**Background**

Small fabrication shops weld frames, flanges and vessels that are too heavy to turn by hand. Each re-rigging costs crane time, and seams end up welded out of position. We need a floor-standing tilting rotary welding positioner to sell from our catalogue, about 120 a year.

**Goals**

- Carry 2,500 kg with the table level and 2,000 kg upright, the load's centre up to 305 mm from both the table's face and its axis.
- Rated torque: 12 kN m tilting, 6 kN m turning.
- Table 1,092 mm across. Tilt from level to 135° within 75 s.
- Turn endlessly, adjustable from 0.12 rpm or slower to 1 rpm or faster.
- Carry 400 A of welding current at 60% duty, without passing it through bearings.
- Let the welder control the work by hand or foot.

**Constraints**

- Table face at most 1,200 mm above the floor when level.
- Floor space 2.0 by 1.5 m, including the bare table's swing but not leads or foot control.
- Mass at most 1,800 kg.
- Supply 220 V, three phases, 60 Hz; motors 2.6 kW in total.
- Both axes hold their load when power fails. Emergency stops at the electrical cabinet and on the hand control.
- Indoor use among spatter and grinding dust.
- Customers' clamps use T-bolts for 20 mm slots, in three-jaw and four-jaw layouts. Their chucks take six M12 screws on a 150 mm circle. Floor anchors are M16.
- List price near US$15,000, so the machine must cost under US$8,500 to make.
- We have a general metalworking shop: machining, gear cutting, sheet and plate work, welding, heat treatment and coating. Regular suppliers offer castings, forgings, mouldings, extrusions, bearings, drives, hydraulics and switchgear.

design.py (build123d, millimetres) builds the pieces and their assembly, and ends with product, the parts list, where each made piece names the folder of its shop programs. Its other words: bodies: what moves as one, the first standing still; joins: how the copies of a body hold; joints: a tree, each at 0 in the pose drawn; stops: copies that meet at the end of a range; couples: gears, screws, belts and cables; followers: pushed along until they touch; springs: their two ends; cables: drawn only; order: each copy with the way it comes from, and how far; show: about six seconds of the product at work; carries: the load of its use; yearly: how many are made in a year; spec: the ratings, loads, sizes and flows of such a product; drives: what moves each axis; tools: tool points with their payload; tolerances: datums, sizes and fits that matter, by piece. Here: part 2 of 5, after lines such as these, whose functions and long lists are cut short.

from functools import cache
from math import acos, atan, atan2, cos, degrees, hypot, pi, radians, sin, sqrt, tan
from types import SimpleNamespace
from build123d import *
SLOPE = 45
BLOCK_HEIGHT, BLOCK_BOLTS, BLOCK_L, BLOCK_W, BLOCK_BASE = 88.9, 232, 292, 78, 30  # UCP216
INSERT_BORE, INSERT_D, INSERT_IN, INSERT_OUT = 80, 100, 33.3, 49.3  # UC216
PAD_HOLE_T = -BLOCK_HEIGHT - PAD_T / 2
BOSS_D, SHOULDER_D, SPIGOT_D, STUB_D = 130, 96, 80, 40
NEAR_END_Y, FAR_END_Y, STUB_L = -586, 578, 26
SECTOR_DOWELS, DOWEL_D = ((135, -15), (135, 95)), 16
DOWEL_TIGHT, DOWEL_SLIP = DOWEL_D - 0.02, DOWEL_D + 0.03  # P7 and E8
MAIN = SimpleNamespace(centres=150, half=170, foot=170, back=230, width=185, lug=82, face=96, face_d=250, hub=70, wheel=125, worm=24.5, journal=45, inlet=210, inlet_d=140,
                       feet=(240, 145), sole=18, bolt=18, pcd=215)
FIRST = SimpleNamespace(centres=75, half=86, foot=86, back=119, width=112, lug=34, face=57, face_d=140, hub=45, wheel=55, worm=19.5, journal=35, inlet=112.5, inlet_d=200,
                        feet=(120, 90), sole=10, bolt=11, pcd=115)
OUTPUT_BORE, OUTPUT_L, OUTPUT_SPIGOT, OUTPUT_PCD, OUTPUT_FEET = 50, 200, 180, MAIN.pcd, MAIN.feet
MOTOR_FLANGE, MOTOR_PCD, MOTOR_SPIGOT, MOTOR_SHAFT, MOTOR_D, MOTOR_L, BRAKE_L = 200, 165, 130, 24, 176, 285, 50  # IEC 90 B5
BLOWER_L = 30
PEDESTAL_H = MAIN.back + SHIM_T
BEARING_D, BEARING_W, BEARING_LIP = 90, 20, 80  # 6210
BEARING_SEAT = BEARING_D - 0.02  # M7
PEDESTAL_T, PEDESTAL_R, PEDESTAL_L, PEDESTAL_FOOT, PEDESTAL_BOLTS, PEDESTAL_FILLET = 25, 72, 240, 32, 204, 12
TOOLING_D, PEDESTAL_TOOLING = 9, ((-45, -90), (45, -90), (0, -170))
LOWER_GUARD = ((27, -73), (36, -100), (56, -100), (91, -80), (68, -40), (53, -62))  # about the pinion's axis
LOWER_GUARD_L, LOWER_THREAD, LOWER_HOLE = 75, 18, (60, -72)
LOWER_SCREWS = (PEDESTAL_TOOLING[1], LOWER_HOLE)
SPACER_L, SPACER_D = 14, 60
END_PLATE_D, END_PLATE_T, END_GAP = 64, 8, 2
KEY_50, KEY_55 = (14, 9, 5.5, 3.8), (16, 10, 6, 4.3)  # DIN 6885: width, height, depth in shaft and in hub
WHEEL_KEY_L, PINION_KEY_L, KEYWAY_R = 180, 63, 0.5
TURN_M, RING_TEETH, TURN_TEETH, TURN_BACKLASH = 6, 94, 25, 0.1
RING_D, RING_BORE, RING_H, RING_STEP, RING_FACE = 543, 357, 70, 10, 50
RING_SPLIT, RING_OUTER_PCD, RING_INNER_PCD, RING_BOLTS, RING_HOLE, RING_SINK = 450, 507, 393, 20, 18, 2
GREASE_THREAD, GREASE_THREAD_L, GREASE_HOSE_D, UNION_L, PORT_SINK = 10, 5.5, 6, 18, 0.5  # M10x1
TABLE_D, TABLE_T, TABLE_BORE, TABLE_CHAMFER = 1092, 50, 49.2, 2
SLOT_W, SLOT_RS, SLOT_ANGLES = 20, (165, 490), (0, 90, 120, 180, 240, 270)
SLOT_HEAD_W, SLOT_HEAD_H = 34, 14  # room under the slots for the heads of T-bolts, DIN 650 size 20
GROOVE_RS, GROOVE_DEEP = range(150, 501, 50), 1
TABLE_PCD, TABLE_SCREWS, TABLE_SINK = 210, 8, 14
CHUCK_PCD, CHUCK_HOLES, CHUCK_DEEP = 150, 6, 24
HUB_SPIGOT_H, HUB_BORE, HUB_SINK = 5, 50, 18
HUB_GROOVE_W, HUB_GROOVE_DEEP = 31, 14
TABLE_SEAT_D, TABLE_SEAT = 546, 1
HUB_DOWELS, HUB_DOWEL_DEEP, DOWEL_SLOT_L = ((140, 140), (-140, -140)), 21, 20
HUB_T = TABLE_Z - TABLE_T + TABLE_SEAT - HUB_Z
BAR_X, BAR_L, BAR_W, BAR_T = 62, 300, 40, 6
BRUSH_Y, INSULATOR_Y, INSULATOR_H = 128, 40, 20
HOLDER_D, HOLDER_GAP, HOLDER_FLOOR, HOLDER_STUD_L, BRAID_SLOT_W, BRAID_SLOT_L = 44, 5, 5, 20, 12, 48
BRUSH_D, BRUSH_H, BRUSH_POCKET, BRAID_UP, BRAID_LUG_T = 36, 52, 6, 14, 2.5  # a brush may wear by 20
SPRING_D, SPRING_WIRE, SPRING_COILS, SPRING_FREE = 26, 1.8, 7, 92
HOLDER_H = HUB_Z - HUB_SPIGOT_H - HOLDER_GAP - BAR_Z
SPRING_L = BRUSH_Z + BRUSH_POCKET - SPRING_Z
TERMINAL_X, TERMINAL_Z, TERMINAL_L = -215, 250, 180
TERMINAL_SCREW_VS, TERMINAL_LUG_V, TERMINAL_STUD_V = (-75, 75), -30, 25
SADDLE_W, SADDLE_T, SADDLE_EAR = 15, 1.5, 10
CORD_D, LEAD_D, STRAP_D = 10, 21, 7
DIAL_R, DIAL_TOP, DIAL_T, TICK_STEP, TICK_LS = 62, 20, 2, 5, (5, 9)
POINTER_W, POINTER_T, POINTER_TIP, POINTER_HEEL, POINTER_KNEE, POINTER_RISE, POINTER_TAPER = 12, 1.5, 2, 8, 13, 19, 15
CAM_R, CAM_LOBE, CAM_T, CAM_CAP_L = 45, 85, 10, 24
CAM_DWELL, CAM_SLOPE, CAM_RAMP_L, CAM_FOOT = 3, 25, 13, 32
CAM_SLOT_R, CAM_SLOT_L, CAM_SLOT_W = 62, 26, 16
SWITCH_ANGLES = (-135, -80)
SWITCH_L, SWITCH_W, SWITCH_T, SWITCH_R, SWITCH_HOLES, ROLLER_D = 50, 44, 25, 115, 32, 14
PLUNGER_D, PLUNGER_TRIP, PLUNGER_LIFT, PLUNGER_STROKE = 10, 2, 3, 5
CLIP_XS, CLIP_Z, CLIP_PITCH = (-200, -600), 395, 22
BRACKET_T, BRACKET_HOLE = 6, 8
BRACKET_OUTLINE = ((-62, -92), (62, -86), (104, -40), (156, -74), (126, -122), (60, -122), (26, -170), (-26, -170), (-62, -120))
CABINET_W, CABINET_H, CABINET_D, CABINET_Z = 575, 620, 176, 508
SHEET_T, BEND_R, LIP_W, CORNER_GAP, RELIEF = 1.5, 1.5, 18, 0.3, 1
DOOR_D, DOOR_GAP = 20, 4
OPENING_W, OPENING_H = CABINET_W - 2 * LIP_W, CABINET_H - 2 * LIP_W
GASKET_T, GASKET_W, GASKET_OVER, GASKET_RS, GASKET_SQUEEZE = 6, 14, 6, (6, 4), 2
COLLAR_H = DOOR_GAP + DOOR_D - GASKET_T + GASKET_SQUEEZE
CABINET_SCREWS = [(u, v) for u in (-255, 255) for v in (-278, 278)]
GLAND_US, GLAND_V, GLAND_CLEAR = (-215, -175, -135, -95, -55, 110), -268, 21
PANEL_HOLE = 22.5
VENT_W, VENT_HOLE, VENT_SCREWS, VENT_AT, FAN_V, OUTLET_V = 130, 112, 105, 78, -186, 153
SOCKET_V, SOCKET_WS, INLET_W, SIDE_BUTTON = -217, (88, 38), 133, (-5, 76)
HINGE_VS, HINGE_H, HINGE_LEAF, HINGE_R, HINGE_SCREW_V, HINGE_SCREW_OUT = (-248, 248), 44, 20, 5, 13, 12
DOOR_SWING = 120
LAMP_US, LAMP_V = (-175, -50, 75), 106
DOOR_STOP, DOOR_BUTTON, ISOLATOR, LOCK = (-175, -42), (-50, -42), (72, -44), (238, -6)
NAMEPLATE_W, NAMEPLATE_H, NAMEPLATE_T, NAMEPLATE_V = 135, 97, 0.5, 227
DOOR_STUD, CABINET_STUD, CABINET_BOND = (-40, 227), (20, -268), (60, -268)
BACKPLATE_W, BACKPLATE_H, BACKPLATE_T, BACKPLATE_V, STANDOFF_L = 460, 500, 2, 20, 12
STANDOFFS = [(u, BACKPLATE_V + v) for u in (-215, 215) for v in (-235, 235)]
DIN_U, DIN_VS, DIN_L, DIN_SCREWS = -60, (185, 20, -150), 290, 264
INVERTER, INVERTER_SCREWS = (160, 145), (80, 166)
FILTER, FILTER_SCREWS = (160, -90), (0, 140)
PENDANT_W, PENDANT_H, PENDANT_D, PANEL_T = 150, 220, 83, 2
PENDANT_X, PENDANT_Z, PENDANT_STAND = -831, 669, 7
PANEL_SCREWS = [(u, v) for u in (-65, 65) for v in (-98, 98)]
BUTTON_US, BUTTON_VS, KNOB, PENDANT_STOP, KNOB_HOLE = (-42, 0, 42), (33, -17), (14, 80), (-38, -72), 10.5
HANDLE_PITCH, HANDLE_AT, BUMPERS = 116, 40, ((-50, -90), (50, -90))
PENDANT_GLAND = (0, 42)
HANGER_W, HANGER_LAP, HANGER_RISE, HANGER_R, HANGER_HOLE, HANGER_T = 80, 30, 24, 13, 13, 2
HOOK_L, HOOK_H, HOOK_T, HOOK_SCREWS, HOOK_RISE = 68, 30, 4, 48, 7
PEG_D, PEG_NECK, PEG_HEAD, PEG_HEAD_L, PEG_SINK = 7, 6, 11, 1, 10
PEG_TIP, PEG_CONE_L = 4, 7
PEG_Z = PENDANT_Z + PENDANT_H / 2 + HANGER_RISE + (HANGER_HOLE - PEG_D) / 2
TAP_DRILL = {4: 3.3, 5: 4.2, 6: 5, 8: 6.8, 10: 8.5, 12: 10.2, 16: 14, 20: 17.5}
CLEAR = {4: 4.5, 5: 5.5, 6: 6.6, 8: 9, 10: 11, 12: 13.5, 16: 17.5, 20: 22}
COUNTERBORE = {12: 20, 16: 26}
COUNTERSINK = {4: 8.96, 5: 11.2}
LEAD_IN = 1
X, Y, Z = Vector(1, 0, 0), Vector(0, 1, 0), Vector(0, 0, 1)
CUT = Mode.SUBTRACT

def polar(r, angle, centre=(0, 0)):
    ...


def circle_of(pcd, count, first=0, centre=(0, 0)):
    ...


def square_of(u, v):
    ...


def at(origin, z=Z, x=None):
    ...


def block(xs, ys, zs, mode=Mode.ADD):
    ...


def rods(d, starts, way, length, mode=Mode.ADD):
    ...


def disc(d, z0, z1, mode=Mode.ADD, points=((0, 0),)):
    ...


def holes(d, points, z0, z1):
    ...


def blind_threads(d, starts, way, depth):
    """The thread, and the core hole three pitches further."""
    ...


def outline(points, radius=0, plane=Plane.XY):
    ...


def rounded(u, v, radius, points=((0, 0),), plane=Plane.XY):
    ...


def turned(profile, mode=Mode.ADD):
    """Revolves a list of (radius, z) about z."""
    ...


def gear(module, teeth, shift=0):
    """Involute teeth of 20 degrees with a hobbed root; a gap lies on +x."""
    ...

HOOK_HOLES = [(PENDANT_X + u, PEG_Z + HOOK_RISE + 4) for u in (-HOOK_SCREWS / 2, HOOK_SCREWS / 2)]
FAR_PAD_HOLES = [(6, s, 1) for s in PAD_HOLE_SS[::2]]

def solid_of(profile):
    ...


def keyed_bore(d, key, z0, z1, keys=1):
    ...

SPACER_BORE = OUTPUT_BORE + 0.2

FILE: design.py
def make_shaft_spacer():
    with BuildPart() as spacer:
        disc(SPACER_D, 0, SPACER_L)
        holes(SPACER_BORE, [(0, 0)], 0, SPACER_L)
    return spacer.part


@cache
def make_end_plate():
    with BuildPart() as plate:
        disc(END_PLATE_D, 0, END_PLATE_T)
        holes(CLEAR[12], [(0, 0)], 0, END_PLATE_T)
    return plate.part


def pedestal_outline(stock=0):
    foot, base = PEDESTAL_FOOT - PEDESTAL_H, -PEDESTAL_H - stock
    with BuildSketch() as side:
        with BuildLine():
            Polyline((-PEDESTAL_R, 0), (-PEDESTAL_R, foot), (-PEDESTAL_L / 2, foot), (-PEDESTAL_L / 2, base), (PEDESTAL_L / 2, base), (PEDESTAL_L / 2, foot), (PEDESTAL_R, foot), (PEDESTAL_R, 0))
            ThreePointArc((PEDESTAL_R, 0), (0, PEDESTAL_R), (-PEDESTAL_R, 0))
        make_face()
        fillet([side.vertices().sort_by_distance((way * PEDESTAL_R, foot))[0] for way in (-1, 1)], PEDESTAL_FILLET)
    return side.sketch


@cache
def make_pedestal():
    with BuildPart() as pedestal:
        extrude(pedestal_outline(), PEDESTAL_T)
        seat, floor = BEARING_SEAT / 2, PEDESTAL_T - BEARING_W
        turned([(0, 0), (BEARING_LIP / 2, 0), (BEARING_LIP / 2, floor), (seat, floor), (seat, PEDESTAL_T - LEAD_IN), (seat + LEAD_IN, PEDESTAL_T), (0, PEDESTAL_T)], CUT)
        rods(CLEAR[12], [(x, -PEDESTAL_H, PEDESTAL_T / 2) for x, _ in square_of(PEDESTAL_BOLTS, 0)], Y, PEDESTAL_FOOT, CUT)
        holes(TOOLING_D, (*PEDESTAL_TOOLING, LOWER_HOLE), 0, PEDESTAL_T)
    return pedestal.part


def make_lower_guard():
    """It fills the wedge under the tilt pinion, 7 from the tips of both gears; z = 0 lies on the far pedestal."""
    with BuildPart() as guard:
        extrude(outline(LOWER_GUARD), LOWER_GUARD_L)
        blind_threads(8, [(*p, 0) for p in LOWER_SCREWS], Z, LOWER_THREAD)
    return guard.part


# ---------------------------------------------------------------- table

HUB_RING_HOLES = circle_of(RING_OUTER_PCD, RING_BOLTS)
TABLE_HOLES = circle_of(TABLE_PCD, TABLE_SCREWS)
CHUCK_THREADS = circle_of(CHUCK_PCD, CHUCK_HOLES)
HUB_SPIGOT_D = RING_SPLIT + 0.9
HUB_THREAD = 28


def make_hub():
    """Its spigot centres in the geared ring, a groove clears the inner ring's screws, and the face inside it is the brushes' track."""
    with BuildPart() as hub:
        solid_of([(HUB_SPIGOT_D / 2 - LEAD_IN, -HUB_SPIGOT_H), (HUB_SPIGOT_D / 2, LEAD_IN - HUB_SPIGOT_H), (HUB_SPIGOT_D / 2, 0), (RING_D / 2, 0), (RING_D / 2, HUB_T)])
        holes(HUB_BORE, [(0, 0)], -HUB_SPIGOT_H, HUB_T)
        with BuildSketch(Plane.XY.offset(-HUB_SPIGOT_H)):
            Circle((RING_INNER_PCD + HUB_GROOVE_W) / 2)
            Circle((RING_INNER_PCD - HUB_GROOVE_W) / 2, mode=CUT)
        extrude(amount=HUB_GROOVE_DEEP, mode=CUT)
        holes(CLEAR[16], HUB_RING_HOLES, 0, HUB_T)
        holes(COUNTERBORE[16], HUB_RING_HOLES, HUB_T - HUB_SINK, HUB_T)
        holes(TAP_DRILL[12], TABLE_HOLES, -HUB_SPIGOT_H, HUB_T)
        holes(12, TABLE_HOLES, HUB_T - HUB_THREAD, HUB_T)
        holes(DOWEL_TIGHT, HUB_DOWELS, HUB_T - HUB_DOWEL_DEEP, HUB_T)
    return hub.part


def radial_slots(middles, length, width):
    with BuildSketch() as slots:
        with Locations(*(Location((x, y), degrees(atan2(y, x))) for x, y in middles)):
            SlotOverall(length, width)
    return slots.sketch


def table_slots(width, angles=SLOT_ANGLES):
    return radial_slots([polar(sum(SLOT_RS) / 2, a) for a in angles], SLOT_RS[1] - SLOT_RS[0] + width - SLOT_W, width)


def make_table():
    rim, bore, g = TABLE_D / 2, TABLE_BORE / 2, GROOVE_DEEP
    grooves = [p for r in reversed(GROOVE_RS) for p in ((r + g, TABLE_T), (r, TABLE_T - g), (r - g, TABLE_T))]
    with BuildPart() as table:
        turned([(bore, TABLE_SEAT), (TABLE_SEAT_D / 2, TABLE_SEAT), (TABLE_SEAT_D / 2, 0), (rim, 0), (rim, TABLE_T - TABLE_CHAMFER), (rim - TABLE_CHAMFER, TABLE_T), *grooves, (bore + LEAD_IN, TABLE_T), (bore, TABLE_T - LEAD_IN)])
        extrude(table_slots(SLOT_W), TABLE_T, mode=CUT)
        extrude(table_slots(SLOT_HEAD_W), SLOT_HEAD_H, mode=CUT)
        holes(CLEAR[12], TABLE_HOLES, 0, TABLE_T)
        holes(COUNTERBORE[12], TABLE_HOLES, TABLE_T - TABLE_SINK, TABLE_T)
        holes(TAP_DRILL[12], CHUCK_THREADS, 0, TABLE_T)
        holes(12, CHUCK_THREADS, TABLE_T - CHUCK_DEEP, TABLE_T)
        holes(DOWEL_D, HUB_DOWELS[:1], 0, TABLE_SEAT + HUB_DOWEL_DEEP)
        extrude(radial_slots(HUB_DOWELS[1:], DOWEL_SLOT_L, DOWEL_SLIP), TABLE_SEAT + HUB_DOWEL_DEEP, mode=CUT)
    return table.part


# ---------------------------------------------------------------- welding return

BRUSH_VS, INSULATOR_VS = (-BRUSH_Y, BRUSH_Y), (-INSULATOR_Y, INSULATOR_Y)


def make_brush_bar():
    with BuildPart() as bar:
        with BuildSketch():
            SlotOverall(BAR_L, BAR_W, rotation=90)
        extrude(amount=BAR_T)
        holes(CLEAR[10], [(0, v) for v in (0, *BRUSH_VS)], 0, BAR_T)
        holes(CLEAR[6], [(0, v) for v in INSULATOR_VS], 0, BAR_T)
    return bar.part


def make_terminal_bar():
    """The return lead is bolted to it; the welder's work lead goes under the wing nut of a stud of its own."""
    with BuildPart() as bar:
        extrude(rounded(BAR_W, TERMINAL_L, 5), BAR_T)
        holes(CLEAR[6], [(0, v) for v in TERMINAL_SCREW_VS], 0, BAR_T)
        holes(CLEAR[10], [(0, TERMINAL_LUG_V)], 0, BAR_T)
        holes(10, [(0, TERMINAL_STUD_V)], 0, BAR_T)
    return bar.part


HOLDER_BORE = BRUSH_D + 0.2
HOLDER = [(4, -HOLDER_STUD_L), (5, 1 - HOLDER_STUD_L), (5, 0), (HOLDER_D / 2, 0), (HOLDER_D / 2, HOLDER_H)]


@cache
def make_brush_holder():
    """The braid runs in the slot at +x, and keeps the brush from turning."""
    with BuildPart() as holder:
        solid_of(HOLDER)
        holes(HOLDER_BORE, [(0, 0)], HOLDER_FLOOR, HOLDER_H)
        with BuildSketch(Plane.YZ):
            with Locations((0, HOLDER_H)):
                SlotOverall(2 * BRAID_SLOT_L, BRAID_SLOT_W, rotation=90)
        extrude(amount=HOLDER_D, mode=CUT)
    return holder.part


@cache
def make_brush_spring():
    with BuildPart() as spring:
        disc(SPRING_D, 0, SPRING_L)
        holes(SPRING_D - 2 * SPRING_WIRE, [(0, 0)], 0, SPRING_L)
    return spring.part


# ---------------------------------------------------------------- dial and limit cams

TICKS = [(a, TICK_LS[a % 15 == 0]) for a in range(-180, 1, TICK_STEP)]
TICK_W, TICK_DEEP = 0.3, 0.3


def dial_outline():
    with BuildSketch() as face:
        Circle(DIAL_R)
        split(bisect_by=Plane.XZ.offset(-DIAL_TOP))
        Circle(CLEAR[6] / 2, mode=CUT)
    return face.sketch


def make_dial():
    with BuildPart() as dial:
        extrude(dial_outline(), DIAL_T)
        with BuildSketch(Plane.XY.offset(DIAL_T)):
            for angle, length in TICKS:
                with Locations(Location(polar(DIAL_R - 1 - length / 2, angle), angle)):
                    Rectangle(length, TICK_W)
        extrude(amount=-TICK_DEEP, mode=CUT)
    return dial.part


POINTER_REACH = -PAD_HOLE_T - DIAL_R - 1


def bent_strip(corners, bends, thickness, radius=BEND_R):
    """The side view of a bent strip, in the xz plane; bends lists its inside and outside corners in pairs."""
    with BuildSketch(Plane.XZ) as side:
        Polygon(*corners, align=None)
        for inside, outside in bends:
            fillet(side.vertices().sort_by_distance(corners[inside])[0], radius)
            fillet(side.vertices().sort_by_distance(corners[outside])[0], radius + thickness)
    return side.sketch


def make_pointer():
    """A cranked strip: the foot lies on the pad, and the tip points along +x at the dial's rim."""
    t, knee, rise, tip = POINTER_T, POINTER_KNEE, POINTER_RISE, POINTER_REACH
    corners = [(-POINTER_HEEL, 0), (knee + t, 0), (knee + t, rise - t), (tip, rise - t), (tip, rise), (knee, rise), (knee, t), (-POINTER_HEEL, t)]
    with BuildPart() as pointer:
        extrude(bent_strip(corners, [(6, 1), (2, 5)], t), POINTER_W / 2, both=True)
        for way in (-1, 1):
            extrude(outline([(tip - POINTER_TAPER, way * POINTER_W / 2), (tip, way * POINTER_TIP / 2), (tip, way * POINTER_W / 2)]), rise, Z, mode=CUT)
        holes(CLEAR[5], [(0, 0)], 0, t)
    return pointer.part


@cache
def make_limit_cam():
    """A gentle ramp on its lobe, at +x, presses a limit switch; the cap clamps it where it is set."""
    crest = polar(CAM_LOBE, CAM_DWELL)
    flank = [crest, polar(CAM_RAMP_L, CAM_DWELL + CAM_SLOPE + 90, crest), polar(CAM_R - 1, CAM_FOOT)]
    with BuildPart() as cam:
        with BuildSketch():
            Circle(CAM_R)
            with BuildLine():
                Polyline(*flank, *((x, -y) for x, y in reversed(flank)))
                ThreePointArc(polar(CAM_LOBE, -CAM_DWELL), (CAM_LOBE, 0), crest)
            make_face()
            Circle(STUB_D / 2 + 0.15, mode=CUT)
            with Locations((CAM_SLOT_R, 0)):
                SlotOverall(CAM_SLOT_L, CAM_SLOT_W, mode=CUT)
        extrude(amount=CAM_T)
    return cam.part


CAP_RECESS, CAP_SINK = STUB_L - 2 * CAM_T + END_GAP, 8
CAM_CAP = [(CAM_R, 0), (CAM_R, CAM_CAP_L - 2), (CAM_R - 2, CAM_CAP_L)]


def make_cam_cap():
    with BuildPart() as cap:
        solid_of(CAM_CAP)
        holes(STUB_D + 0.2, [(0, 0)], 0, CAP_RECESS)
        holes(CLEAR[12], [(0, 0)], 0, CAM_CAP_L)
        holes(COUNTERBORE[12], [(0, 0)], CAM_CAP_L - CAP_SINK, CAM_CAP_L)
    return cap.part


SWITCH_SCREW_R = SWITCH_R + SWITCH_L / 2
SWITCH_SCREWS = [polar(v, a + SLOPE + 90, polar(SWITCH_SCREW_R, a + SLOPE)) for a in SWITCH_ANGLES for v in (-SWITCH_HOLES / 2, SWITCH_HOLES / 2)]
BRACKET_SCREWS = [(s, PAD_HOLE_T) for _, s, _ in FAR_PAD_HOLES]


def make_switch_bracket():
    """Its wide holes let the switches be set toward the cams."""
    with BuildPart() as bracket:
        extrude(outline(BRACKET_OUTLINE, 6), BRACKET_T, Z)
        holes(BRACKET_HOLE, BRACKET_SCREWS, 0, BRACKET_T)
        holes(4, SWITCH_SCREWS, 0, BRACKET_T)
    return bracket.part


# ---------------------------------------------------------------- cabinet and pendant


def tray_side(out, half, deep, lip):
    """Half of a tray's back and its side at +x, with a lip turned in; the corners close on a hairline gap."""
    t, bend = SHEET_T, BEND_R + SHEET_T
    rim = [(out, deep), (out - lip, deep), (out - lip, deep - t), (out - t, deep - t)] if lip else [(out, deep), (out - t, deep)]
    corners = [(0, 0), (out, 0), *rim, (out - t, t), (0, t)]
    end = half - bend - RELIEF
    with BuildPart() as side:
        extrude(bent_strip(corners, [(-2, 1), (5, 2)] if lip else [(-2, 1)], t), end, both=True)
        block((out - t, out), (t + CORNER_GAP - half, half - t - CORNER_GAP), (bend + RELIEF, deep - (bend + RELIEF) * bool(lip)))
    return side.part


def tray(w, h, deep, side_lip):
    for angle, out, half, lip in ((0, w, h, side_lip), (90, h, w, 0), (180, w, h, side_lip), (270, h, w, 0)):
        add(tray_side(out / 2, half / 2, deep, lip), rotation=(0, 0, angle))


def side_holes(width, side, listed):
    for d, v, w in listed:
        rods(d, [(side * width / 2, v, w)], X * -side, SHEET_T, CUT)


def vent_holes(v):
    return [(VENT_HOLE, v, VENT_AT), *((CLEAR[4], v + a, VENT_AT + b) for a, b in square_of(VENT_SCREWS, VENT_SCREWS))]


HINGE_W = CABINET_D + DOOR_GAP / 2
HINGE_SCREW_VS = [v + way * HINGE_SCREW_V for v in HINGE_VS for way in (-1, 1)]
STANDOFF_D, CLINCH_D, GLAND_HOLE = 8.7, 5.4, 20.5
CABINET_BACK = [*((CLEAR[8], p) for p in CABINET_SCREWS), *((GLAND_CLEAR, (u, GLAND_V)) for u in GLAND_US), *((STANDOFF_D, p) for p in STANDOFFS), (6, CABINET_STUD),
                (CLEAR[6], CABINET_BOND)]
CABINET_SIDES = {1: [*vent_holes(OUTLET_V), *((PANEL_HOLE, SOCKET_V, w) for w in SOCKET_WS), (GLAND_HOLE, SOCKET_V, INLET_W)],
                 -1: [*vent_holes(FAN_V), (PANEL_HOLE, *SIDE_BUTTON), *((CLINCH_D, v, HINGE_W - HINGE_SCREW_OUT) for v in HINGE_SCREW_VS)]}
DOOR_FACE = [*((PANEL_HOLE, (-u, v)) for u, v in (*((u, LAMP_V) for u in LAMP_US), DOOR_STOP, DOOR_BUTTON, ISOLATOR, LOCK)), (6, (-DOOR_STUD[0], DOOR_STUD[1]))]
DOOR_SIDES = {1: [(CLINCH_D, v, DOOR_D + DOOR_GAP / 2 - HINGE_SCREW_OUT) for v in HINGE_SCREW_VS]}
PENDANT_SIDES = {side: [(CLEAR[6], v, HANDLE_AT) for v in (-HANDLE_PITCH / 2, HANDLE_PITCH / 2)] for side in (-1, 1)}


def make_cabinet():
    """Back and sides in one; the lips carry the collar."""
    t, out, deep = SHEET_T, CABINET_W / 2, CABINET_D
    corners = [(0, 0), (out, 0), (out, deep), (out - LIP_W, deep), (out - LIP_W, deep - t), (out - t, deep - t), (out - t, t), (0, t)]
    with BuildPart() as cabinet:
        extrude(bent_strip(corners, [(6, 1), (5, 2)], t), CABINET_H / 2, both=True)
        mirror(about=Plane.YZ)
        for d, p in CABINET_BACK:
            holes(d, [p], 0, SHEET_T)
        for side, listed in CABINET_SIDES.items():
            side_holes(CABINET_W, side, listed)
    return cabinet.part


END_LIP_L = CABINET_W - 2 * (LIP_W + CORNER_GAP)


def cabinet_end_plan():
    with BuildSketch() as plan:
        add(rounded(CABINET_D - 2 * SHEET_T, CABINET_W - 2 * SHEET_T, BEND_R, [(CABINET_D / 2, 0)]))
        with Locations((CABINET_D, 0)):
            Rectangle(2 * (BEND_R + SHEET_T + RELIEF), END_LIP_L + 2 * RELIEF, mode=CUT)
    return plan.sketch


@cache
def make_cabinet_end():
    """Top and bottom, welded into the cabinet; z = 0 is the outer face, and x runs toward the door."""
    t, deep = SHEET_T, CABINET_D
    with BuildPart() as end:
        extrude(cabinet_end_plan(), t)
        extrude(bent_strip([(t, 0), (deep, 0), (deep, LIP_W), (deep - t, LIP_W), (deep - t, t), (t, t)], [(4, 1)], t), END_LIP_L / 2, both=True)
    return end.part


COLLAR_LEGS = (OPENING_W - SHEET_T - CORNER_GAP, OPENING_H - CORNER_GAP)


@cache
def make_door_collar():
    """Half of the upstand round the cabinet's opening, whose edge presses into the gasket"""
    (wide, high), t = COLLAR_LEGS, SHEET_T
    with BuildPart() as collar:
        extrude(bent_strip([(-wide, 0), (0, 0), (0, high), (-t, high), (-t, t), (-wide, t)], [(4, 1)], t), COLLAR_H / 2, both=True)
    return collar.part


def make_door():
    """z = 0 is its outer face, so that x runs toward the hinges."""
    with BuildPart() as door:
        tray(CABINET_W, CABINET_H, DOOR_D, 0)
        for d, p in DOOR_FACE:
            holes(d, [p], 0, SHEET_T)
        side_holes(CABINET_W, 1, DOOR_SIDES[1])
    return door.part


GASKET_SIZE = (OPENING_W + 2 * GASKET_OVER, OPENING_H + 2 * GASKET_OVER)


def make_door_gasket():
    with BuildPart() as gasket:
        extrude(rounded(*GASKET_SIZE, GASKET_RS[0]), GASKET_T)
        extrude(rounded(*(size - 2 * GASKET_W for size in GASKET_SIZE), GASKET_RS[1]), GASKET_T, mode=CUT)
    return gasket.part


def make_nameplate():
    with BuildPart() as plate:
        extrude(rounded(NAMEPLATE_W, NAMEPLATE_H, 3), NAMEPLATE_T)
    return plate.part


DIN_HOLES = [(DIN_U + u, v) for v in DIN_VS for u in (-DIN_SCREWS / 2, DIN_SCREWS / 2)]
UNIT_HOLES = [(u + a, v + b) for (u, v), pitch in ((INVERTER, INVERTER_SCREWS), (FILTER, FILTER_SCREWS)) for a, b in square_of(*pitch)]


def make_backplate():
    with BuildPart() as plate:
        extrude(rounded(BACKPLATE_W, BACKPLATE_H, 5, [(0, BACKPLATE_V)]), BACKPLATE_T)
        holes(CLEAR[6], STANDOFFS, 0, BACKPLATE_T)
        holes(CLINCH_D, DIN_HOLES + UNIT_HOLES, 0, BACKPLATE_T)
    return plate.part


def make_pendant_box():
    with BuildPart() as box:
        tray(PENDANT_W, PENDANT_H, PENDANT_D, LIP_W)
        for side, listed in PENDANT_SIDES.items():
            side_holes(PENDANT_W, side, listed)
        rods(GLAND_HOLE, [(PENDANT_GLAND[0], -PENDANT_H / 2, PENDANT_GLAND[1])], Y, SHEET_T, CUT)
        holes(CLINCH_D, PANEL_SCREWS, PENDANT_D - SHEET_T, PENDANT_D)
    return box.part


BUTTONS = [(u, v) for v in BUTTON_VS for u in BUTTON_US]


def make_pendant_panel():
    with BuildPart() as panel:
        extrude(rounded(PENDANT_W, PENDANT_H, 3), PANEL_T)
        for d, points in ((PANEL_HOLE, [*BUTTONS, PENDANT_STOP]), (KNOB_HOLE, [KNOB]), (CLEAR[4], PANEL_SCREWS)):
            holes(d, points, 0, PANEL_T)
    return panel.part


def make_hanger():
    """Spot welded to the back of the pendant; the origin lies on the box's top edge."""
    eye = (0, HANGER_RISE)
    lean = degrees(atan2(-HANGER_RISE, HANGER_W / 2) + acos(HANGER_R / hypot(HANGER_W / 2, HANGER_RISE)))
    with BuildPart() as hanger:
        with BuildSketch():
            with BuildLine():
                Polyline(polar(HANGER_R, 180 - lean, eye), (-HANGER_W / 2, 0), (-HANGER_W / 2, -HANGER_LAP), (HANGER_W / 2, -HANGER_LAP), (HANGER_W / 2, 0), polar(HANGER_R, lean, eye))
                ThreePointArc(polar(HANGER_R, lean, eye), polar(HANGER_R, 90, eye), polar(HANGER_R, 180 - lean, eye))
            make_face()
        extrude(amount=HANGER_T)
        holes(HANGER_HOLE, [eye], 0, HANGER_T)
    return hanger.part


def make_hook_plate():
    """The origin lies on the peg, whose weld fills the countersink and is dressed flush."""
    with BuildPart() as plate:
        extrude(rounded(HOOK_L, HOOK_H, 3, [(0, HOOK_RISE)]), HOOK_T)
        holes(CLEAR[6], [(x - PENDANT_X, z - PEG_Z) for x, z in HOOK_HOLES], 0, HOOK_T)
        with Locations(Rot(180, 0, 0)):
            CounterSinkHole(PEG_NECK / 2, PEG_SINK / 2, HOOK_T, 90)
    return plate.part


PEG_SLIP, PEG_NECK_L = PEG_NECK - 0.05, 4
PEG = [(PEG_SLIP / 2 - 0.4, -HOOK_T), (PEG_SLIP / 2, 0.4 - HOOK_T), (PEG_SLIP / 2, 0), (PEG_D / 2, 0), (PEG_D / 2, PEG_NECK_L), (PEG_HEAD / 2, PEG_NECK_L), (PEG_HEAD / 2, PEG_NECK_L + PEG_HEAD_L),
       (PEG_TIP / 2, PEG_NECK_L + PEG_HEAD_L + PEG_CONE_L)]


def make_peg():
    """Its cone leads the hanger on."""
    with BuildPart() as peg:
        solid_of(PEG)
    return peg.part


# ---------------------------------------------------------------- standard parts

SOCKET_HEAD = {4: (7, 3), 5: (8.5, 4), 6: (10, 5), 8: (13, 6), 10: (16, 8), 12: (18, 10), 16: (24, 14), 20: (30, 17)}  # head and key
HEXAGON = {4: (7, 2.8, 3.2), 6: (10, 4, 5.2), 10: (16, 6.4, 8.4), 12: (18, 7.5, 10.8), 16: (24, 10, 14.8)}  # across flats, bolt head and nut


def hexagon(flats, z0, z1, mode=Mode.ADD):
    with BuildSketch(Plane.XY.offset(z0)) as shape:
        RegularPolygon(flats / 2, 6, major_radius=False)
    extrude(shape.sketch, z1 - z0, mode=mode)


def shank(d, length):
    return [(d / 2 - 0.5, -length), (d / 2, 0.5 - length), (d / 2, 0)]


@cache
def make_cap_screw(d, length):
    head, key = SOCKET_HEAD[d]
    with BuildPart() as screw:
        solid_of([*shank(d, length), (head / 2, 0), (head / 2, 0.9 * d), (head / 2 - 0.09 * d, d)])
        hexagon(key, 0.45 * d, d, CUT)
    return screw.part


@cache
def make_hex_bolt(d, length):
    with BuildPart() as bolt:
        solid_of(shank(d, length))
        hexagon(HEXAGON[d][0], 0, HEXAGON[d][1])
    return bolt.part


@cache
def make_pan_screw(d, length):
    head, high = {4: (8, 3.1), 5: (9.5, 3.7)}[d]
    with BuildPart() as screw:
        solid_of([*shank(d, length), (head / 2, 0), (head / 2, 0.45 * high), (0.42 * head, 0.8 * high), (0.3 * head, high)])
        for u, v in ((d / 2, 0.5), (0.5, d / 2)):
            block((-u, u), (-v, v), (high / 2, high), CUT)
    return screw.part


@cache
def make_countersunk_screw(d, length):
    with BuildPart() as screw:
        solid_of([*shank(d, length)[:2], (d / 2, (d - COUNTERSINK[d]) / 2), (COUNTERSINK[d] / 2, 0)])
        hexagon(d / 2 + 0.5, -0.4 * d, 0, CUT)
    return screw.part


@cache
def make_set_screw():
    with BuildPart() as screw:
        solid_of([(3.5, -10), (5, -8.5), (5, 0)])
        hexagon(5, -4, 0, CUT)
    return screw.part


@cache
def make_nut(d):
    with BuildPart() as nut:
        hexagon(HEXAGON[d][0], 0, HEXAGON[d][2])
        holes(d, [(0, 0)], 0, HEXAGON[d][2])
    return nut.part


def make_wing_nut():
    """DIN 315 M10."""
    with BuildPart() as nut:
        solid_of([(10, 0), (8, 13)])
        for way in (-1, 1):
            extrude(outline([(way * u, z) for u, z in ((6, 3), (9, 4.5), (19, 12), (25, 23), (17, 26), (6, 13))], plane=Plane.XZ), 2, both=True)
        holes(10, [(0, 0)], 0, 13)
    return nut.part

def make_grease_nipple():
    """DIN 71412 A."""
    with BuildPart() as nipple:
        solid_of([*shank(GREASE_THREAD, GREASE_THREAD_L), (4, 0), (4, 4), (2.4, 6.5), (3.25, 8), (2.2, 10.5)])
        hexagon(11, 0, 3.5)
        holes(2, [(0, 0)], -GREASE_THREAD_L, 10.5)
    return nipple.part


@cache
def make_hose_union():
    with BuildPart() as union:
        solid_of([*shank(GREASE_THREAD, GREASE_THREAD_L)[:2], (GREASE_THREAD / 2, UNION_L)])
        hexagon(12, 0, 6)
        holes(3, [(0, 0)], -GREASE_THREAD_L, UNION_L)
        holes(GREASE_HOSE_D, [(0, 0)], 6, UNION_L)
    return union.part


@cache
def make_saddle_clip(d):
    """A lined clip with one ear, over a cable that lies along x."""
    t = SADDLE_T
    with BuildPart() as clip:
        with BuildSketch(Plane.YZ):
            SlotOverall(2 * (d + t), d + 2 * t, rotation=90)
            Rectangle(d / 2 + SADDLE_EAR + 8, t, align=Align.MIN)
            SlotOverall(2 * d, d, rotation=90, mode=CUT)
            Rectangle(4 * d, 2 * d, align=(Align.CENTER, Align.MAX), mode=CUT)
        extrude(amount=SADDLE_W / 2, both=True)
        holes(CLEAR[6], [(0, d / 2 + SADDLE_EAR)], 0, t)
    return clip.part


@cache
def make_ring(outside, bore, length):
    with BuildPart() as ring:
        disc(outside, 0, length)
        holes(bore, [(0, 0)], 0, length)
    return ring.part


@cache
def make_dowel(length):
    with BuildPart() as dowel:
        solid_of([(DOWEL_D / 2 - 1.6, 0), (DOWEL_D / 2, 1.6), (DOWEL_D / 2, length - 1.6), (DOWEL_D / 2 - 1.6, length)])
    return dowel.part


@cache
def make_key(d, key, length):
    """It lies as in its seat, on the +x side of a shaft along z."""
    with BuildPart() as piece:
        with BuildSketch(Plane.YZ.offset(d / 2 - key[2])):
            SlotOverall(length, key[0], rotation=90)
        extrude(amount=key[1])
        chamfer(piece.faces().sort_by(Axis.X)[-1].edges(), KEYWAY_R)
    return piece.part


@cache
def make_earth_stud():
    with BuildPart() as stud:
        solid_of([(3, 0), (3, 15.4), (2.4, 16)])
    return stud.part


@cache
def make_clinch_nut():
    with BuildPart() as nut:
        turned([(2, -0.9), (CLINCH_D / 2, -0.9), (CLINCH_D / 2, 0), (3.95, 0), (3.95, 2), (2, 2)])
    return nut.part


# ---------------------------------------------------------------- bearings

PLAY = 0.05


def race(inner, outer, z0, z1, band, grip, inside, mid=None):
    mid, play = (z0 + z1) / 2 if mid is None else mid, PLAY * (not inside)
    edge, wide = (outer if inside else inner), band / 2 + play
    track = [(edge, mid - wide), (grip + play, mid - wide), (grip + play, mid + wide), (edge, mid + wide)]
    return [(inner, z0), (outer, z0), *track, (outer, z1), (inner, z1)] if inside else [(outer, z1), (outer, z0), (inner, z0), *track, (inner, z1)]


@cache
def make_bearing_inner(bore, outside, width):
    balls = (bore + outside) / 4
    with BuildPart() as ring:
        turned(race(bore / 2, balls - 3, 0, width, width / 2, balls + 3, True))
    return ring.part


@cache
def make_bearing_outer(bore, outside, width):
    balls = (bore + outside) / 4
    with BuildPart() as ring:
        turned(race(balls - 3 + PLAY, outside / 2, 0, width, width / 2, balls + 3, False))
    return ring.part


INSERT_OD, INSERT_W, HOUSING_R, HOUSING_W, BLOCK_WAIST = 140, 34, 86, 54, 110
SET_SCREW_Z, SET_SCREW_ANGLES = 38, (75, 195)


@cache
def make_pillow_housing():
    """UCP216: the bearing's axis is z, and the base lies toward -y."""
    base, seat = -BLOCK_HEIGHT, BLOCK_BASE - BLOCK_HEIGHT
    with BuildPart() as housing:
        disc(2 * HOUSING_R, -HOUSING_W / 2, HOUSING_W / 2)
        fillet(housing.edges().filter_by(GeomType.CIRCLE), 7)
        extrude(outline([(-96, seat), (96, seat), polar(HOUSING_R - 2, 5), polar(HOUSING_R - 2, 175)]), HOUSING_W / 2 - 7, both=True)
        extrude(rounded(BLOCK_L, BLOCK_W, 14, plane=Plane.XZ.offset(-base)), BLOCK_BASE, Y)
        chamfer(housing.faces().sort_by(Axis.Y)[0].edges(), 1.5)
        for way in (-1, 1):  # the base is waisted between its feet
            extrude(rounded(BLOCK_WAIST, BLOCK_W - HOUSING_W, 8, [(0, way * BLOCK_W / 2)], Plane.XZ.offset(-base)), BLOCK_BASE, Y, mode=CUT)
        disc(INSERT_OD + 14, -HOUSING_W / 2, HOUSING_W / 2)
        holes(INSERT_OD, [(0, 0)], -INSERT_W / 2, INSERT_W / 2)
        for way in (-1, 1):
            holes(INSERT_OD - 4, [(0, 0)], way * INSERT_W / 2, way * HOUSING_W / 2)
            holes(INSERT_OD + 6, [(0, 0)], way * (INSERT_W / 2 + 4), way * BLOCK_W / 2)
        extrude(rounded(30, 25, 12, square_of(BLOCK_BOLTS, 0), Plane.XZ.offset(-base)), BLOCK_BASE, Y, mode=CUT)
        rods(9, [(0, HOUSING_R - 1, 0)], Y, 6)  # grease nipple
        rods(6, [(0, HOUSING_R - 1, 0)], Y, 14)
    return housing.part


@cache
def make_insert_outer():
    with BuildPart() as ring:
        turned(race(INSERT_D / 2 + PLAY, INSERT_OD / 2, -INSERT_W / 2, INSERT_W / 2, 18, 60, False))
        revolve(rounded(9, 4, 1, [(INSERT_D / 2 + 8, way * INSERT_W / 2) for way in (-1, 1)], Plane.XZ), Axis.Z, mode=CUT)  # sunk seals
    return ring.part


@cache
def make_insert_inner():
    with BuildPart() as ring:
        turned(race(INSERT_BORE / 2, INSERT_D / 2, -INSERT_IN, INSERT_OUT, 18, 60, True, 0))
        for a in SET_SCREW_ANGLES:
            rods(10, [(0, 0, SET_SCREW_Z)], polar(1, a), INSERT_D, CUT)
    return ring.part


RING_THREAD, RING_INNER_H = 32, RING_H - RING_STEP


def make_inner_ring():
    with BuildPart() as ring:
        turned(race(RING_BORE / 2, RING_SPLIT / 2 - 1, 0, RING_INNER_H, 22, RING_SPLIT / 2 + 10, True, RING_H / 2))
        holes(RING_HOLE, circle_of(RING_INNER_PCD, RING_BOLTS, 9), 0, RING_INNER_H)
        port = (RING_BORE / 2 + PORT_SINK, 0, RING_H / 2)  # grease way to the balls
        for d, way, length in ((16, -X, 2 * PORT_SINK), (GREASE_THREAD, X, 8), (4, X, RING_SPLIT / 2)):
            rods(d, [port], way, length, CUT)
    return ring.part


def make_geared_ring():
    with BuildPart() as ring:
        turned(race(RING_SPLIT / 2 + 0.5, RING_D / 2, RING_STEP, RING_H, 22, RING_SPLIT / 2 + 10, False, RING_H / 2))
        holes(16, HUB_RING_HOLES, RING_H - RING_THREAD, RING_H)
        with BuildSketch(Plane.XY.offset(RING_STEP)):
            add(gear(TURN_M, RING_TEETH))
            Circle(RING_D / 2, mode=CUT)
        extrude(amount=RING_FACE)
    return ring.part


# ---------------------------------------------------------------- reducers and motors

CASE_THREAD, FLANGE_T = 20, 14
WHEEL_W = 0.36


def worm_case(s):
    """Ribbed case with a pocketed foot at each corner, a face on each side of the wheel and a cap on the worm's far end."""
    inset, core, rib = s.half / 17, 0.38 * s.width, s.half / 28
    with BuildPart() as case:
        extrude(rounded(2 * (s.half - inset), s.foot + s.back - 2 * inset, s.lug / 2, [(0, (s.back - s.foot) / 2)]), core, both=True)
        corners = [(u * (s.half - s.lug / 2), v) for u in (-1, 1) for v in (s.lug / 2 - s.foot, s.back - s.lug / 2)]
        extrude(rounded(s.lug, s.lug, rib, corners), s.width / 2, both=True)
        between = 2 * (s.half - s.lug + 1)
        with Locations((0, (s.face_d / 2 + s.back) / 2)), GridLocations(0, 2.6 * rib, 1, 6):
            Box(between, rib, s.width - rib)
        with Locations(*((0, (s.back - s.foot) / 2, 3 * rib * k) for k in range(-3, 4))):
            Box(2 * s.half - rib, s.foot + s.back - 2 * s.lug + 2, rib)
            Box(between, s.foot + s.back - rib, rib)
        disc(s.face_d, -s.face, s.face)
        rods(2 * s.journal, [(-s.half, s.centres, 0)], X, s.half + s.inlet - FLANGE_T)
        rods(s.inlet_d, [(s.inlet - FLANGE_T, s.centres, 0)], X, FLANGE_T)
        pocket_us = (s.half - s.lug + s.sole / 5, s.half - s.sole / 2)
        for sole, way in ((-s.foot, 1), (s.back, -1)):
            for u, w in square_of(2, 2):
                block([u * x for x in pocket_us], (sole + way * s.sole, sole + way * (s.lug - s.sole / 2)), (w * (s.feet[1] / 2 - s.bolt), w * s.width / 2), CUT)
            rods(s.bolt, [(u, sole, w) for u, w in square_of(*s.feet)], Y * way, s.sole, CUT)
        holes(2 * s.bolt / 3, circle_of(s.pcd, 8, 22.5), s.face - s.sole, s.face)
        holes(2 * s.wheel + 4, [(0, 0)], -WHEEL_W * s.wheel / 2 - PLAY, WHEEL_W * s.wheel / 2 + PLAY)
        holes(s.hub + 2 * PLAY, [(0, 0)], -s.face, s.face)
        rods(s.journal + 2 * PLAY, [(12 - s.half, s.centres, 0)], X, s.half + s.inlet, CUT)
        rods(2 * s.worm + 4, [(-s.wheel / 2 - PLAY, s.centres, 0)], X, s.wheel + 2 * PLAY, CUT)
    return case.part


FACE_THREADS = circle_of(OUTPUT_PCD, 8, 22.5)
FLANGE_THREADS = [(FIRST.inlet, FIRST.centres + v, w) for v, w in circle_of(MOTOR_PCD, 4, 45)]


@cache
def make_main_case():
    with BuildPart() as case:
        add(worm_case(MAIN))
        disc(OUTPUT_SPIGOT, -MAIN.face - 3.5, -MAIN.face)
        holes(MAIN.hub + 2 * PLAY, [(0, 0)], -MAIN.face - 3.5, -MAIN.face)
        holes(12, FACE_THREADS, -MAIN.face, CASE_THREAD - MAIN.face)
        heads = [(MAIN.inlet - FLANGE_T - 8, MAIN.centres + v, w) for v, w in circle_of(FIRST.pcd, 8, 22.5)]  # screws of the first stage
        rods(SOCKET_HEAD[8][0], heads, X, 8)
        rods(SOCKET_HEAD[8][1], heads, X, 4, CUT)
    return case.part


@cache
def make_first_case():
    with BuildPart() as case:
        add(worm_case(FIRST))
        rods(MOTOR_SPIGOT + 0.1, [(FIRST.inlet, FIRST.centres, 0)], -X, 4, CUT)
        rods(10, FLANGE_THREADS, -X, FLANGE_T, CUT)
    return case.part


@cache
def make_output_wheel():
    with BuildPart() as wheel:
        disc(MAIN.hub, -OUTPUT_L / 2, OUTPUT_L / 2)
        disc(2 * MAIN.wheel, -WHEEL_W * MAIN.wheel / 2, WHEEL_W * MAIN.wheel / 2)
        keyed_bore(OUTPUT_BORE, KEY_50, -OUTPUT_L / 2, OUTPUT_L / 2)
    return wheel.part


FIRST_AT = MAIN.inlet + FIRST.face


@cache
def make_middle_shaft():
    """The large worm, with the first stage's wheel on its end."""
    with BuildPart() as shaft:
        disc(MAIN.journal, 13 - MAIN.half, FIRST_AT + FIRST.face)
        disc(2 * MAIN.worm, -MAIN.wheel / 2, MAIN.wheel / 2)
        disc(2 * FIRST.wheel, FIRST_AT - WHEEL_W * FIRST.wheel / 2, FIRST_AT + WHEEL_W * FIRST.wheel / 2)
    return shaft.part


@cache
def make_input_worm():
    with BuildPart() as worm:
        disc(FIRST.journal, 13 - FIRST.half, FIRST.inlet - 5)
        disc(2 * FIRST.worm, -FIRST.wheel / 2, FIRST.wheel / 2)
        holes(MOTOR_SHAFT + 0.03, [(0, 0)], FIRST.inlet - 52, FIRST.inlet)
        block((0, MOTOR_SHAFT / 2 + 3.3), (-4, 4), (FIRST.inlet - 52, FIRST.inlet), CUT)
    return worm.part


ROTOR_D, ROTOR_ZS, MOTOR_BOX, MOTOR_FLANGE_T = 88, (-180, -65), (128, -110), 12
TWIN_GLAND_VS = (-22, 22)


@cache
def make_motor_stator(blower):
    """Frame 90, flange B5: the shaft points to +z and the terminal box to +x; the brake lies under the cowl, which a blower in place of the shaft's fan lengthens."""
    end, r = -MOTOR_L - BRAKE_L - BLOWER_L * blower, MOTOR_D / 2
    with BuildPart() as motor:
        solid_of([(r - 18, end), (r, end + 16), (r, -200), (r - 13, -200), (r - 13, -52), (r - 28, -42), (r - 28, -MOTOR_FLANGE_T), (MOTOR_FLANGE / 2, -MOTOR_FLANGE_T),
                  (MOTOR_FLANGE / 2, 0), (MOTOR_SPIGOT / 2, 0), (MOTOR_SPIGOT / 2, 3.5)])
        with Locations((0, 0, -127)), PolarLocations(r - 8, 24):
            Box(14, 3.5, 148)
        extrude(rounded(96, 96, 10, [(0, MOTOR_BOX[1])], Plane.YZ.offset(r - 30)), MOTOR_BOX[0] - r + 30)
        rods(24, [(MOTOR_BOX[0] - 20, v, MOTOR_BOX[1] - 48) for v in (TWIN_GLAND_VS if blower else [0])], -Z, 14)
        holes(ROTOR_D + 0.6, [(0, 0)], ROTOR_ZS[0] - PLAY, ROTOR_ZS[1] + PLAY)
        holes(25 + 2 * PLAY, [(0, 0)], end + 12, 4)
        holes(12, circle_of(MOTOR_PCD, 4, 45), -MOTOR_FLANGE_T, 0)
        holes(14, circle_of(96, 12) + circle_of(50, 6), end, end + 4)
    return motor.part


@cache
def make_motor_rotor():
    with BuildPart() as rotor:
        disc(25, 14 - MOTOR_L - BRAKE_L, 0)
        disc(ROTOR_D, *ROTOR_ZS)
        disc(MOTOR_SHAFT, 0, 50)
        block((0, MOTOR_SHAFT / 2 + 3), (-4, 4), (6, 46))
    return rotor.part


# ---------------------------------------------------------------- welding return and limit switches


@cache
def make_brush():
    with BuildPart() as brush:
        disc(BRUSH_D, 0, BRUSH_H)
        holes(SPRING_D + 1, [(0, 0)], 0, BRUSH_POCKET)
    return brush.part


@cache
def make_insulator():
    with BuildPart() as insulator:
        solid_of([*shank(6, 9), (12, 0), (12, 4), (9, 8), (9, INSULATOR_H - 8), (12, INSULATOR_H - 4), (12, INSULATOR_H)])
        holes(6, [(0, 0)], INSULATOR_H - 11, INSULATOR_H)
    return insulator.part


LUG_T, LUG_L = 5, 52


@cache
def make_cable_lug():
    with BuildPart() as lug:
        extrude(rounded(40, 30, 8, [(6, 0)]), LUG_T)
        rods(LEAD_D + 2, [(20, 0, LEAD_D / 2 + 1)], X, LUG_L - 20)
        rods(LEAD_D, [(26, 0, LEAD_D / 2 + 1)], X, LUG_L, CUT)
        holes(CLEAR[10], [(0, 0)], 0, LUG_T)
    return lug.part


ROLLER_R, SWITCH_GLAND_L = CAM_LOBE - PLUNGER_LIFT + ROLLER_D / 2, 12


@cache
def make_switch_body():
    """x runs out from the tilt axis; either face may lie on the bracket."""
    mid = SWITCH_T / 2
    with BuildPart() as body:
        extrude(rounded(SWITCH_L, SWITCH_W, 3, [(SWITCH_SCREW_R, 0)]), SWITCH_T)
        for z in (0, SWITCH_T):  # sunk panel of the lid
            extrude(rounded(SWITCH_L - 12, SWITCH_W / 2, 2, [(SWITCH_SCREW_R, 0)], Plane.XY.offset(z)), 0.6, both=True, mode=CUT)
        rods(18, [(SWITCH_R - 8, 0, mid)], X, 8)
        rods(14, [(SWITCH_R + SWITCH_L - 10, SWITCH_W / 2, mid)], Y, SWITCH_GLAND_L)
        rods(PLUNGER_D + 2 * PLAY, [(SWITCH_R - 8, 0, mid)], X, 20, CUT)
        block((SWITCH_R + 8, SWITCH_R + 12 + PLUNGER_STROKE), (-7 - PLAY, 7 + PLAY), (mid - 7 - PLAY, mid + 7 + PLAY), CUT)
        holes(CLEAR[4], [(SWITCH_SCREW_R, v) for v in (-SWITCH_HOLES / 2, SWITCH_HOLES / 2)], 0, SWITCH_T)
    return body.part


@cache
def make_switch_plunger():
    mid = SWITCH_T / 2
    with BuildPart() as plunger:
        disc(ROLLER_D, mid - 7, mid + 7, points=[(ROLLER_R, 0)])
        rods(PLUNGER_D, [(ROLLER_R, 0, mid)], X, SWITCH_R + 10 - ROLLER_R)
        block((SWITCH_R + 8, SWITCH_R + 12), (-7, 7), (mid - 7, mid + 7))
    return plunger.part


LOOM_D, CLIP_WEB = 8, 3


@cache
def make_cable_clip():
    with BuildPart() as clip:
        extrude(rounded(14, CLIP_PITCH + LOOM_D + 6, 3), LOOM_D + 2)
        extrude(rounded(LOOM_D, 2 * LOOM_D, LOOM_D / 2 - 0.5, square_of(CLIP_PITCH, 0), Plane.YZ), 7, both=True, mode=CUT)
        holes(CLEAR[5], [(0, 0)], 0, CLIP_WEB)
        holes(10.5, [(0, 0)], CLIP_WEB, LOOM_D + 2)
    return clip.part


# ---------------------------------------------------------------- controls for 22 mm holes: the panel lies under z = 0

STEM_D, STEM_L, LEGEND_T, BLOCK_DEEP = 22, 16, 1.5, 44


@cache
def make_lamp():
    with BuildPart() as lamp:
        solid_of([(9, -46), (9, -STEM_L), (STEM_D / 2, -STEM_L), (STEM_D / 2, 0), (14.5, 0), (14.5, 9), (13, 13), (8, 15)])
    return lamp.part


@cache
def make_button_bezel():
    with BuildPart() as bezel:
        solid_of([(STEM_D / 2, -STEM_L), (STEM_D / 2, 0), (15, 0), (15, 7), (13.5, 11)])
        holes(23, [(0, 0)], 4, 11)
    return bezel.part


@cache
def make_button_cap():
    with BuildPart() as cap:
        solid_of([(11.5, 4), (11.5, 11), (10, 12)])
    return cap.part


@cache
def make_stop_button():
    with BuildPart() as button:
        solid_of([(STEM_D / 2, -STEM_L), (STEM_D / 2, 0), (14.5, 0), (14.5, 10), (12, 12), (12, 22), (20, 25), (20, 32), (16, 36), (8, 38)])
    return button.part


@cache
def make_legend_holder():
    with BuildPart() as holder:
        disc(30, 0, LEGEND_T)
        extrude(rounded(28, 38, 3, [(0, 19)]), LEGEND_T)
        block((-14, 14), (18, 35), (0, 4))
        holes(PANEL_HOLE, [(0, 0)], 0, LEGEND_T)
    return holder.part


@cache
def make_contact_block(wide=28, high=38, deep=BLOCK_DEEP):
    """Its collar is the nut of the button; z = 0 bears on the back of the panel."""
    with BuildPart() as contacts:
        disc(28, -STEM_L, 0)
        block((-wide / 2, wide / 2), (-high / 2, high / 2), (-deep, -STEM_L))
        holes(STEM_D, [(0, 0)], -STEM_L, 0)
    return contacts.part


def make_isolator_plate():
    with BuildPart() as plate:
        extrude(rounded(64, 64, 5), 10)
        solid_of([(STEM_D / 2, -STEM_L), (STEM_D / 2, 0), (31, 0), (31, 10), (29, 24)])
        holes(50, [(0, 0)], 18, 24)
        with Locations((0, 0, 17)), PolarLocations(30, 3, 50, 120):  # windows for padlocks
            Box(9, 11, 8, mode=CUT)
    return plate.part


def make_isolator_knob():
    with BuildPart() as knob:
        disc(50, 18, 27)
        extrude(rounded(52, 13, 5, plane=Plane.XY.offset(27)), 16)
    return knob.part


def make_potentiometer():
    """z = 0 bears on the back of the panel."""
    with BuildPart() as pot:
        solid_of([(12, -18), (12, 0), (5, 0), (5, 8), (3, 8), (3, 20)])
    return pot.part


def make_speed_knob():
    with BuildPart() as knob:
        solid_of([(15, 7), (15, 10), (11, 12), (10, 25)])
        holes(2, circle_of(21, 12, 15), 13, 25)  # flutes
        block((-0.5, 0.5), (2, 10), (24.5, 25), CUT)  # index
        holes(5.92, [(0, 0)], 7, 20)
        holes(18, [(0, 0)], 7, 9)
    return knob.part


@cache
def make_thin_nut(flats, d, high):
    with BuildPart() as nut:
        hexagon(flats, 0, high)
        holes(d, [(0, 0)], 0, high)
    return nut.part


LOCK_H, LOCK_DEEP, TONGUE_T, TONGUE_L = 16, DOOR_D + DOOR_GAP + SHEET_T, 3, 42
LOCK_SQUARE = ((-4, 4), (-4, 4), (-LOCK_DEEP - TONGUE_T + 0.5, -LOCK_DEEP))


def make_lock_body():
    with BuildPart() as body:
        turned([(7, -STEM_L), (STEM_D / 2, -STEM_L), (STEM_D / 2, 0), (17, 0), (16, LOCK_H), (9 + PLAY, LOCK_H), (9 + PLAY, 4), (7, 4)])
    return body.part


def make_lock_barrel():
    """With its key, and the spare key on a ring."""
    with BuildPart() as barrel:
        solid_of([(7 - PLAY, -LOCK_DEEP), (7 - PLAY, 4), (9, 4), (9, LOCK_H)])
        block(*LOCK_SQUARE)
        block((-1.2, 1.2), (-4, 4), (LOCK_H, LOCK_H + 8))
        rods(26, [(-1.2, 0, LOCK_H + 18)], X, 2.4)
        rods(15, [(-1.2, 0, LOCK_H + 18)], X, 2.4, CUT)
        rods(22, [(-1.2, -20, LOCK_H + 20)], X, 2.4)
        block((-1.2, 1.2), (-66, -28), (LOCK_H + 16, LOCK_H + 24))
        holes(4, [(0, 0)], -LOCK_DEEP - TONGUE_T, 8 - LOCK_DEEP)
    return barrel.part


def make_lock_tongue():
    with BuildPart() as tongue:
        extrude(rounded(TONGUE_L + 10, 18, 5, [(TONGUE_L / 2 - 5, 0)], Plane.XY.offset(-LOCK_DEEP)), -TONGUE_T)
        for way in (-1, 1):  # ramps that draw the door in
            extrude(outline([(way * 3, -LOCK_DEEP), (way * 9, -LOCK_DEEP), (way * 9, -LOCK_DEEP - 2.2)], plane=Plane.YZ.offset(TONGUE_L / 3)), TONGUE_L, X, mode=CUT)
        block(*LOCK_SQUARE, CUT)
        holes(CLEAR[4], [(0, 0)], -LOCK_DEEP - TONGUE_T, -LOCK_DEEP)
    return tongue.part


LEAF_START = HINGE_R + 0.5
LEAF_TOP = LEAF_START * tan(radians(90 - DOOR_SWING / 2))


def leaf_screws(way):
    return [at((way * HINGE_SCREW_OUT, LEAF_TOP, v), Y) for v in (-HINGE_SCREW_V, HINGE_SCREW_V)]


@cache
def make_hinge_leaf(fixed):
    """The pin is z; the leaves' shoulders meet when the door is wide open."""
    way, third = (1 if fixed else -1), HINGE_H / 6
    with BuildPart() as leaf:
        block((way * LEAF_START, way * HINGE_LEAF), (-HINGE_R, LEAF_TOP), (-HINGE_H / 2, HINGE_H / 2))
        for zs in ((-HINGE_H / 2, -third - PLAY), (third + PLAY, HINGE_H / 2)) if fixed else ((-third, third),):
            disc(2 * HINGE_R, *zs)
            block((0, way * LEAF_START), (-HINGE_R + 0.5, 0), zs)
        disc(4 if fixed else 4.1, -HINGE_H / 2, HINGE_H / 2, Mode.ADD if fixed else CUT)
        with Locations(*leaf_screws(way)):
            CounterSinkHole(CLEAR[4] / 2, COUNTERSINK[4] / 2, LEAF_TOP + HINGE_R, 90)
    return leaf.part


GRILLE_T, FAN_T, GLAND_L, GLAND_THREAD = 8, 38, 28, 15
LEAD_GLAND_L, LEAD_NUT_H = 42, 6


@cache
def make_vent_grille():
    with BuildPart() as grille:
        extrude(rounded(VENT_W, VENT_W, 6), GRILLE_T)
        with BuildSketch():
            for r in range(54, 10, -8):
                Circle(r)
                Circle(r - 5, mode=CUT)
            for a in (45, 135):
                Rectangle(VENT_W, 5, rotation=a, mode=CUT)
        extrude(amount=GRILLE_T, mode=CUT)
        holes(CLEAR[4], square_of(VENT_SCREWS, VENT_SCREWS), 0, GRILLE_T)
        holes(9, square_of(VENT_SCREWS, VENT_SCREWS), GRILLE_T / 2, GRILLE_T)
    return grille.part


def make_fan():
    with BuildPart() as fan:
        extrude(rounded(120, 120, 6), FAN_T)
        holes(114, [(0, 0)], 0, FAN_T)
        disc(48, 2, FAN_T)
        for u, v in ((58, 3), (3, 58)):
            block((-u, u), (-v, v), (FAN_T - 4, FAN_T))
        with Locations((0, 0, FAN_T / 2 - 2)), PolarLocations(37, 7):
            Box(32, 28, 1.5, rotation=(40, 0, 0))
        holes(CLEAR[4], square_of(VENT_SCREWS, VENT_SCREWS), 0, FAN_T)
    return fan.part


@cache
def make_gland(d=20, cord=CORD_D, length=GLAND_L, thread_l=GLAND_THREAD):
    with BuildPart() as gland:
        solid_of([(d / 2, -thread_l), (d / 2, 0), (d / 2, 9), (d / 2 + 2, 9), (d / 2 + 2, length - 6), (d / 2 - 2, length)])
        hexagon(d + 4, 0, 5)
        holes(cord, [(0, 0)], -thread_l, length)
    return gland.part


SOCKET_L, PLUG_L = 14, 66


@cache
def make_socket():
    with BuildPart() as socket:
        extrude(rounded(36, 36, 4), 3)
        disc(5.5, 3, 4.8, points=square_of(28, 28))  # screw heads
        solid_of([(9, -22), (9, -12), (STEM_D / 2, -12), (STEM_D / 2, SOCKET_L)])
    return socket.part


@cache
def make_plug():
    with BuildPart() as plug:
        solid_of([(15, 5), (15, 22), (12, 24), (12, 46), (9, 50), (9, PLUG_L)])
        holes(2, circle_of(30.6, 16), 8, 19)  # grip of the coupling ring
        block((-15, 15), (-4, 4), (PLUG_L - 10, PLUG_L))
        rods(5, [(u, 4, PLUG_L - 5) for u in (-12, 12)], Y, 2)  # screws of the cord grip
        holes(STEM_D, [(0, 0)], 5, SOCKET_L)
    return plug.part


@cache
def make_handle():
    pitch = HANDLE_PITCH / 2
    with BuildPart() as handle:
        with BuildSketch(Plane.YZ) as side:
            Polygon((-pitch - 12, 0), (-pitch + 10, 0), (-pitch + 14, 27), (pitch - 14, 27), (pitch - 10, 0), (pitch + 12, 0), (pitch + 6, 40), (-pitch - 6, 40), align=None)
            fillet(side.vertices().group_by(Axis.Y)[-1], 18)
            fillet([v for v in side.vertices() if abs(v.Y - 27) < 1e-6], 8)
        extrude(amount=10, both=True)
        holes(6, [(0, -pitch), (0, pitch)], 0, 12)
    return handle.part


@cache
def make_bumper():
    with BuildPart() as bumper:
        solid_of([(8, 0), (6, PENDANT_STAND)])
    return bumper.part


# ---------------------------------------------------------------- switchgear

DIN_W, DIN_H = 35, 7.5
GEAR = {  # place along the rail, rail, width, height, depth, poles
    "Circuit breaker": (-150, 0, 54, 84, 70, 3), "Power supply": (-85, 0, 40, 90, 98, 3), "Control relay": (-30, 0, 28, 78, 62, 2),
    "Main contactor": (-150, 1, 45, 78, 82, 4), "Tilt contactor": (-80, 1, 45, 78, 82, 4), "Overload relay": (20, 1, 45, 72, 76, 4), "Phase relay": (60, 1, 23, 78, 76, 3),
    "Terminal strip": (-60, 2, 272, 62, 52, 34)}
RELAYS, GEAR_GAP = 4, 1  # forward, reverse, hold and brake
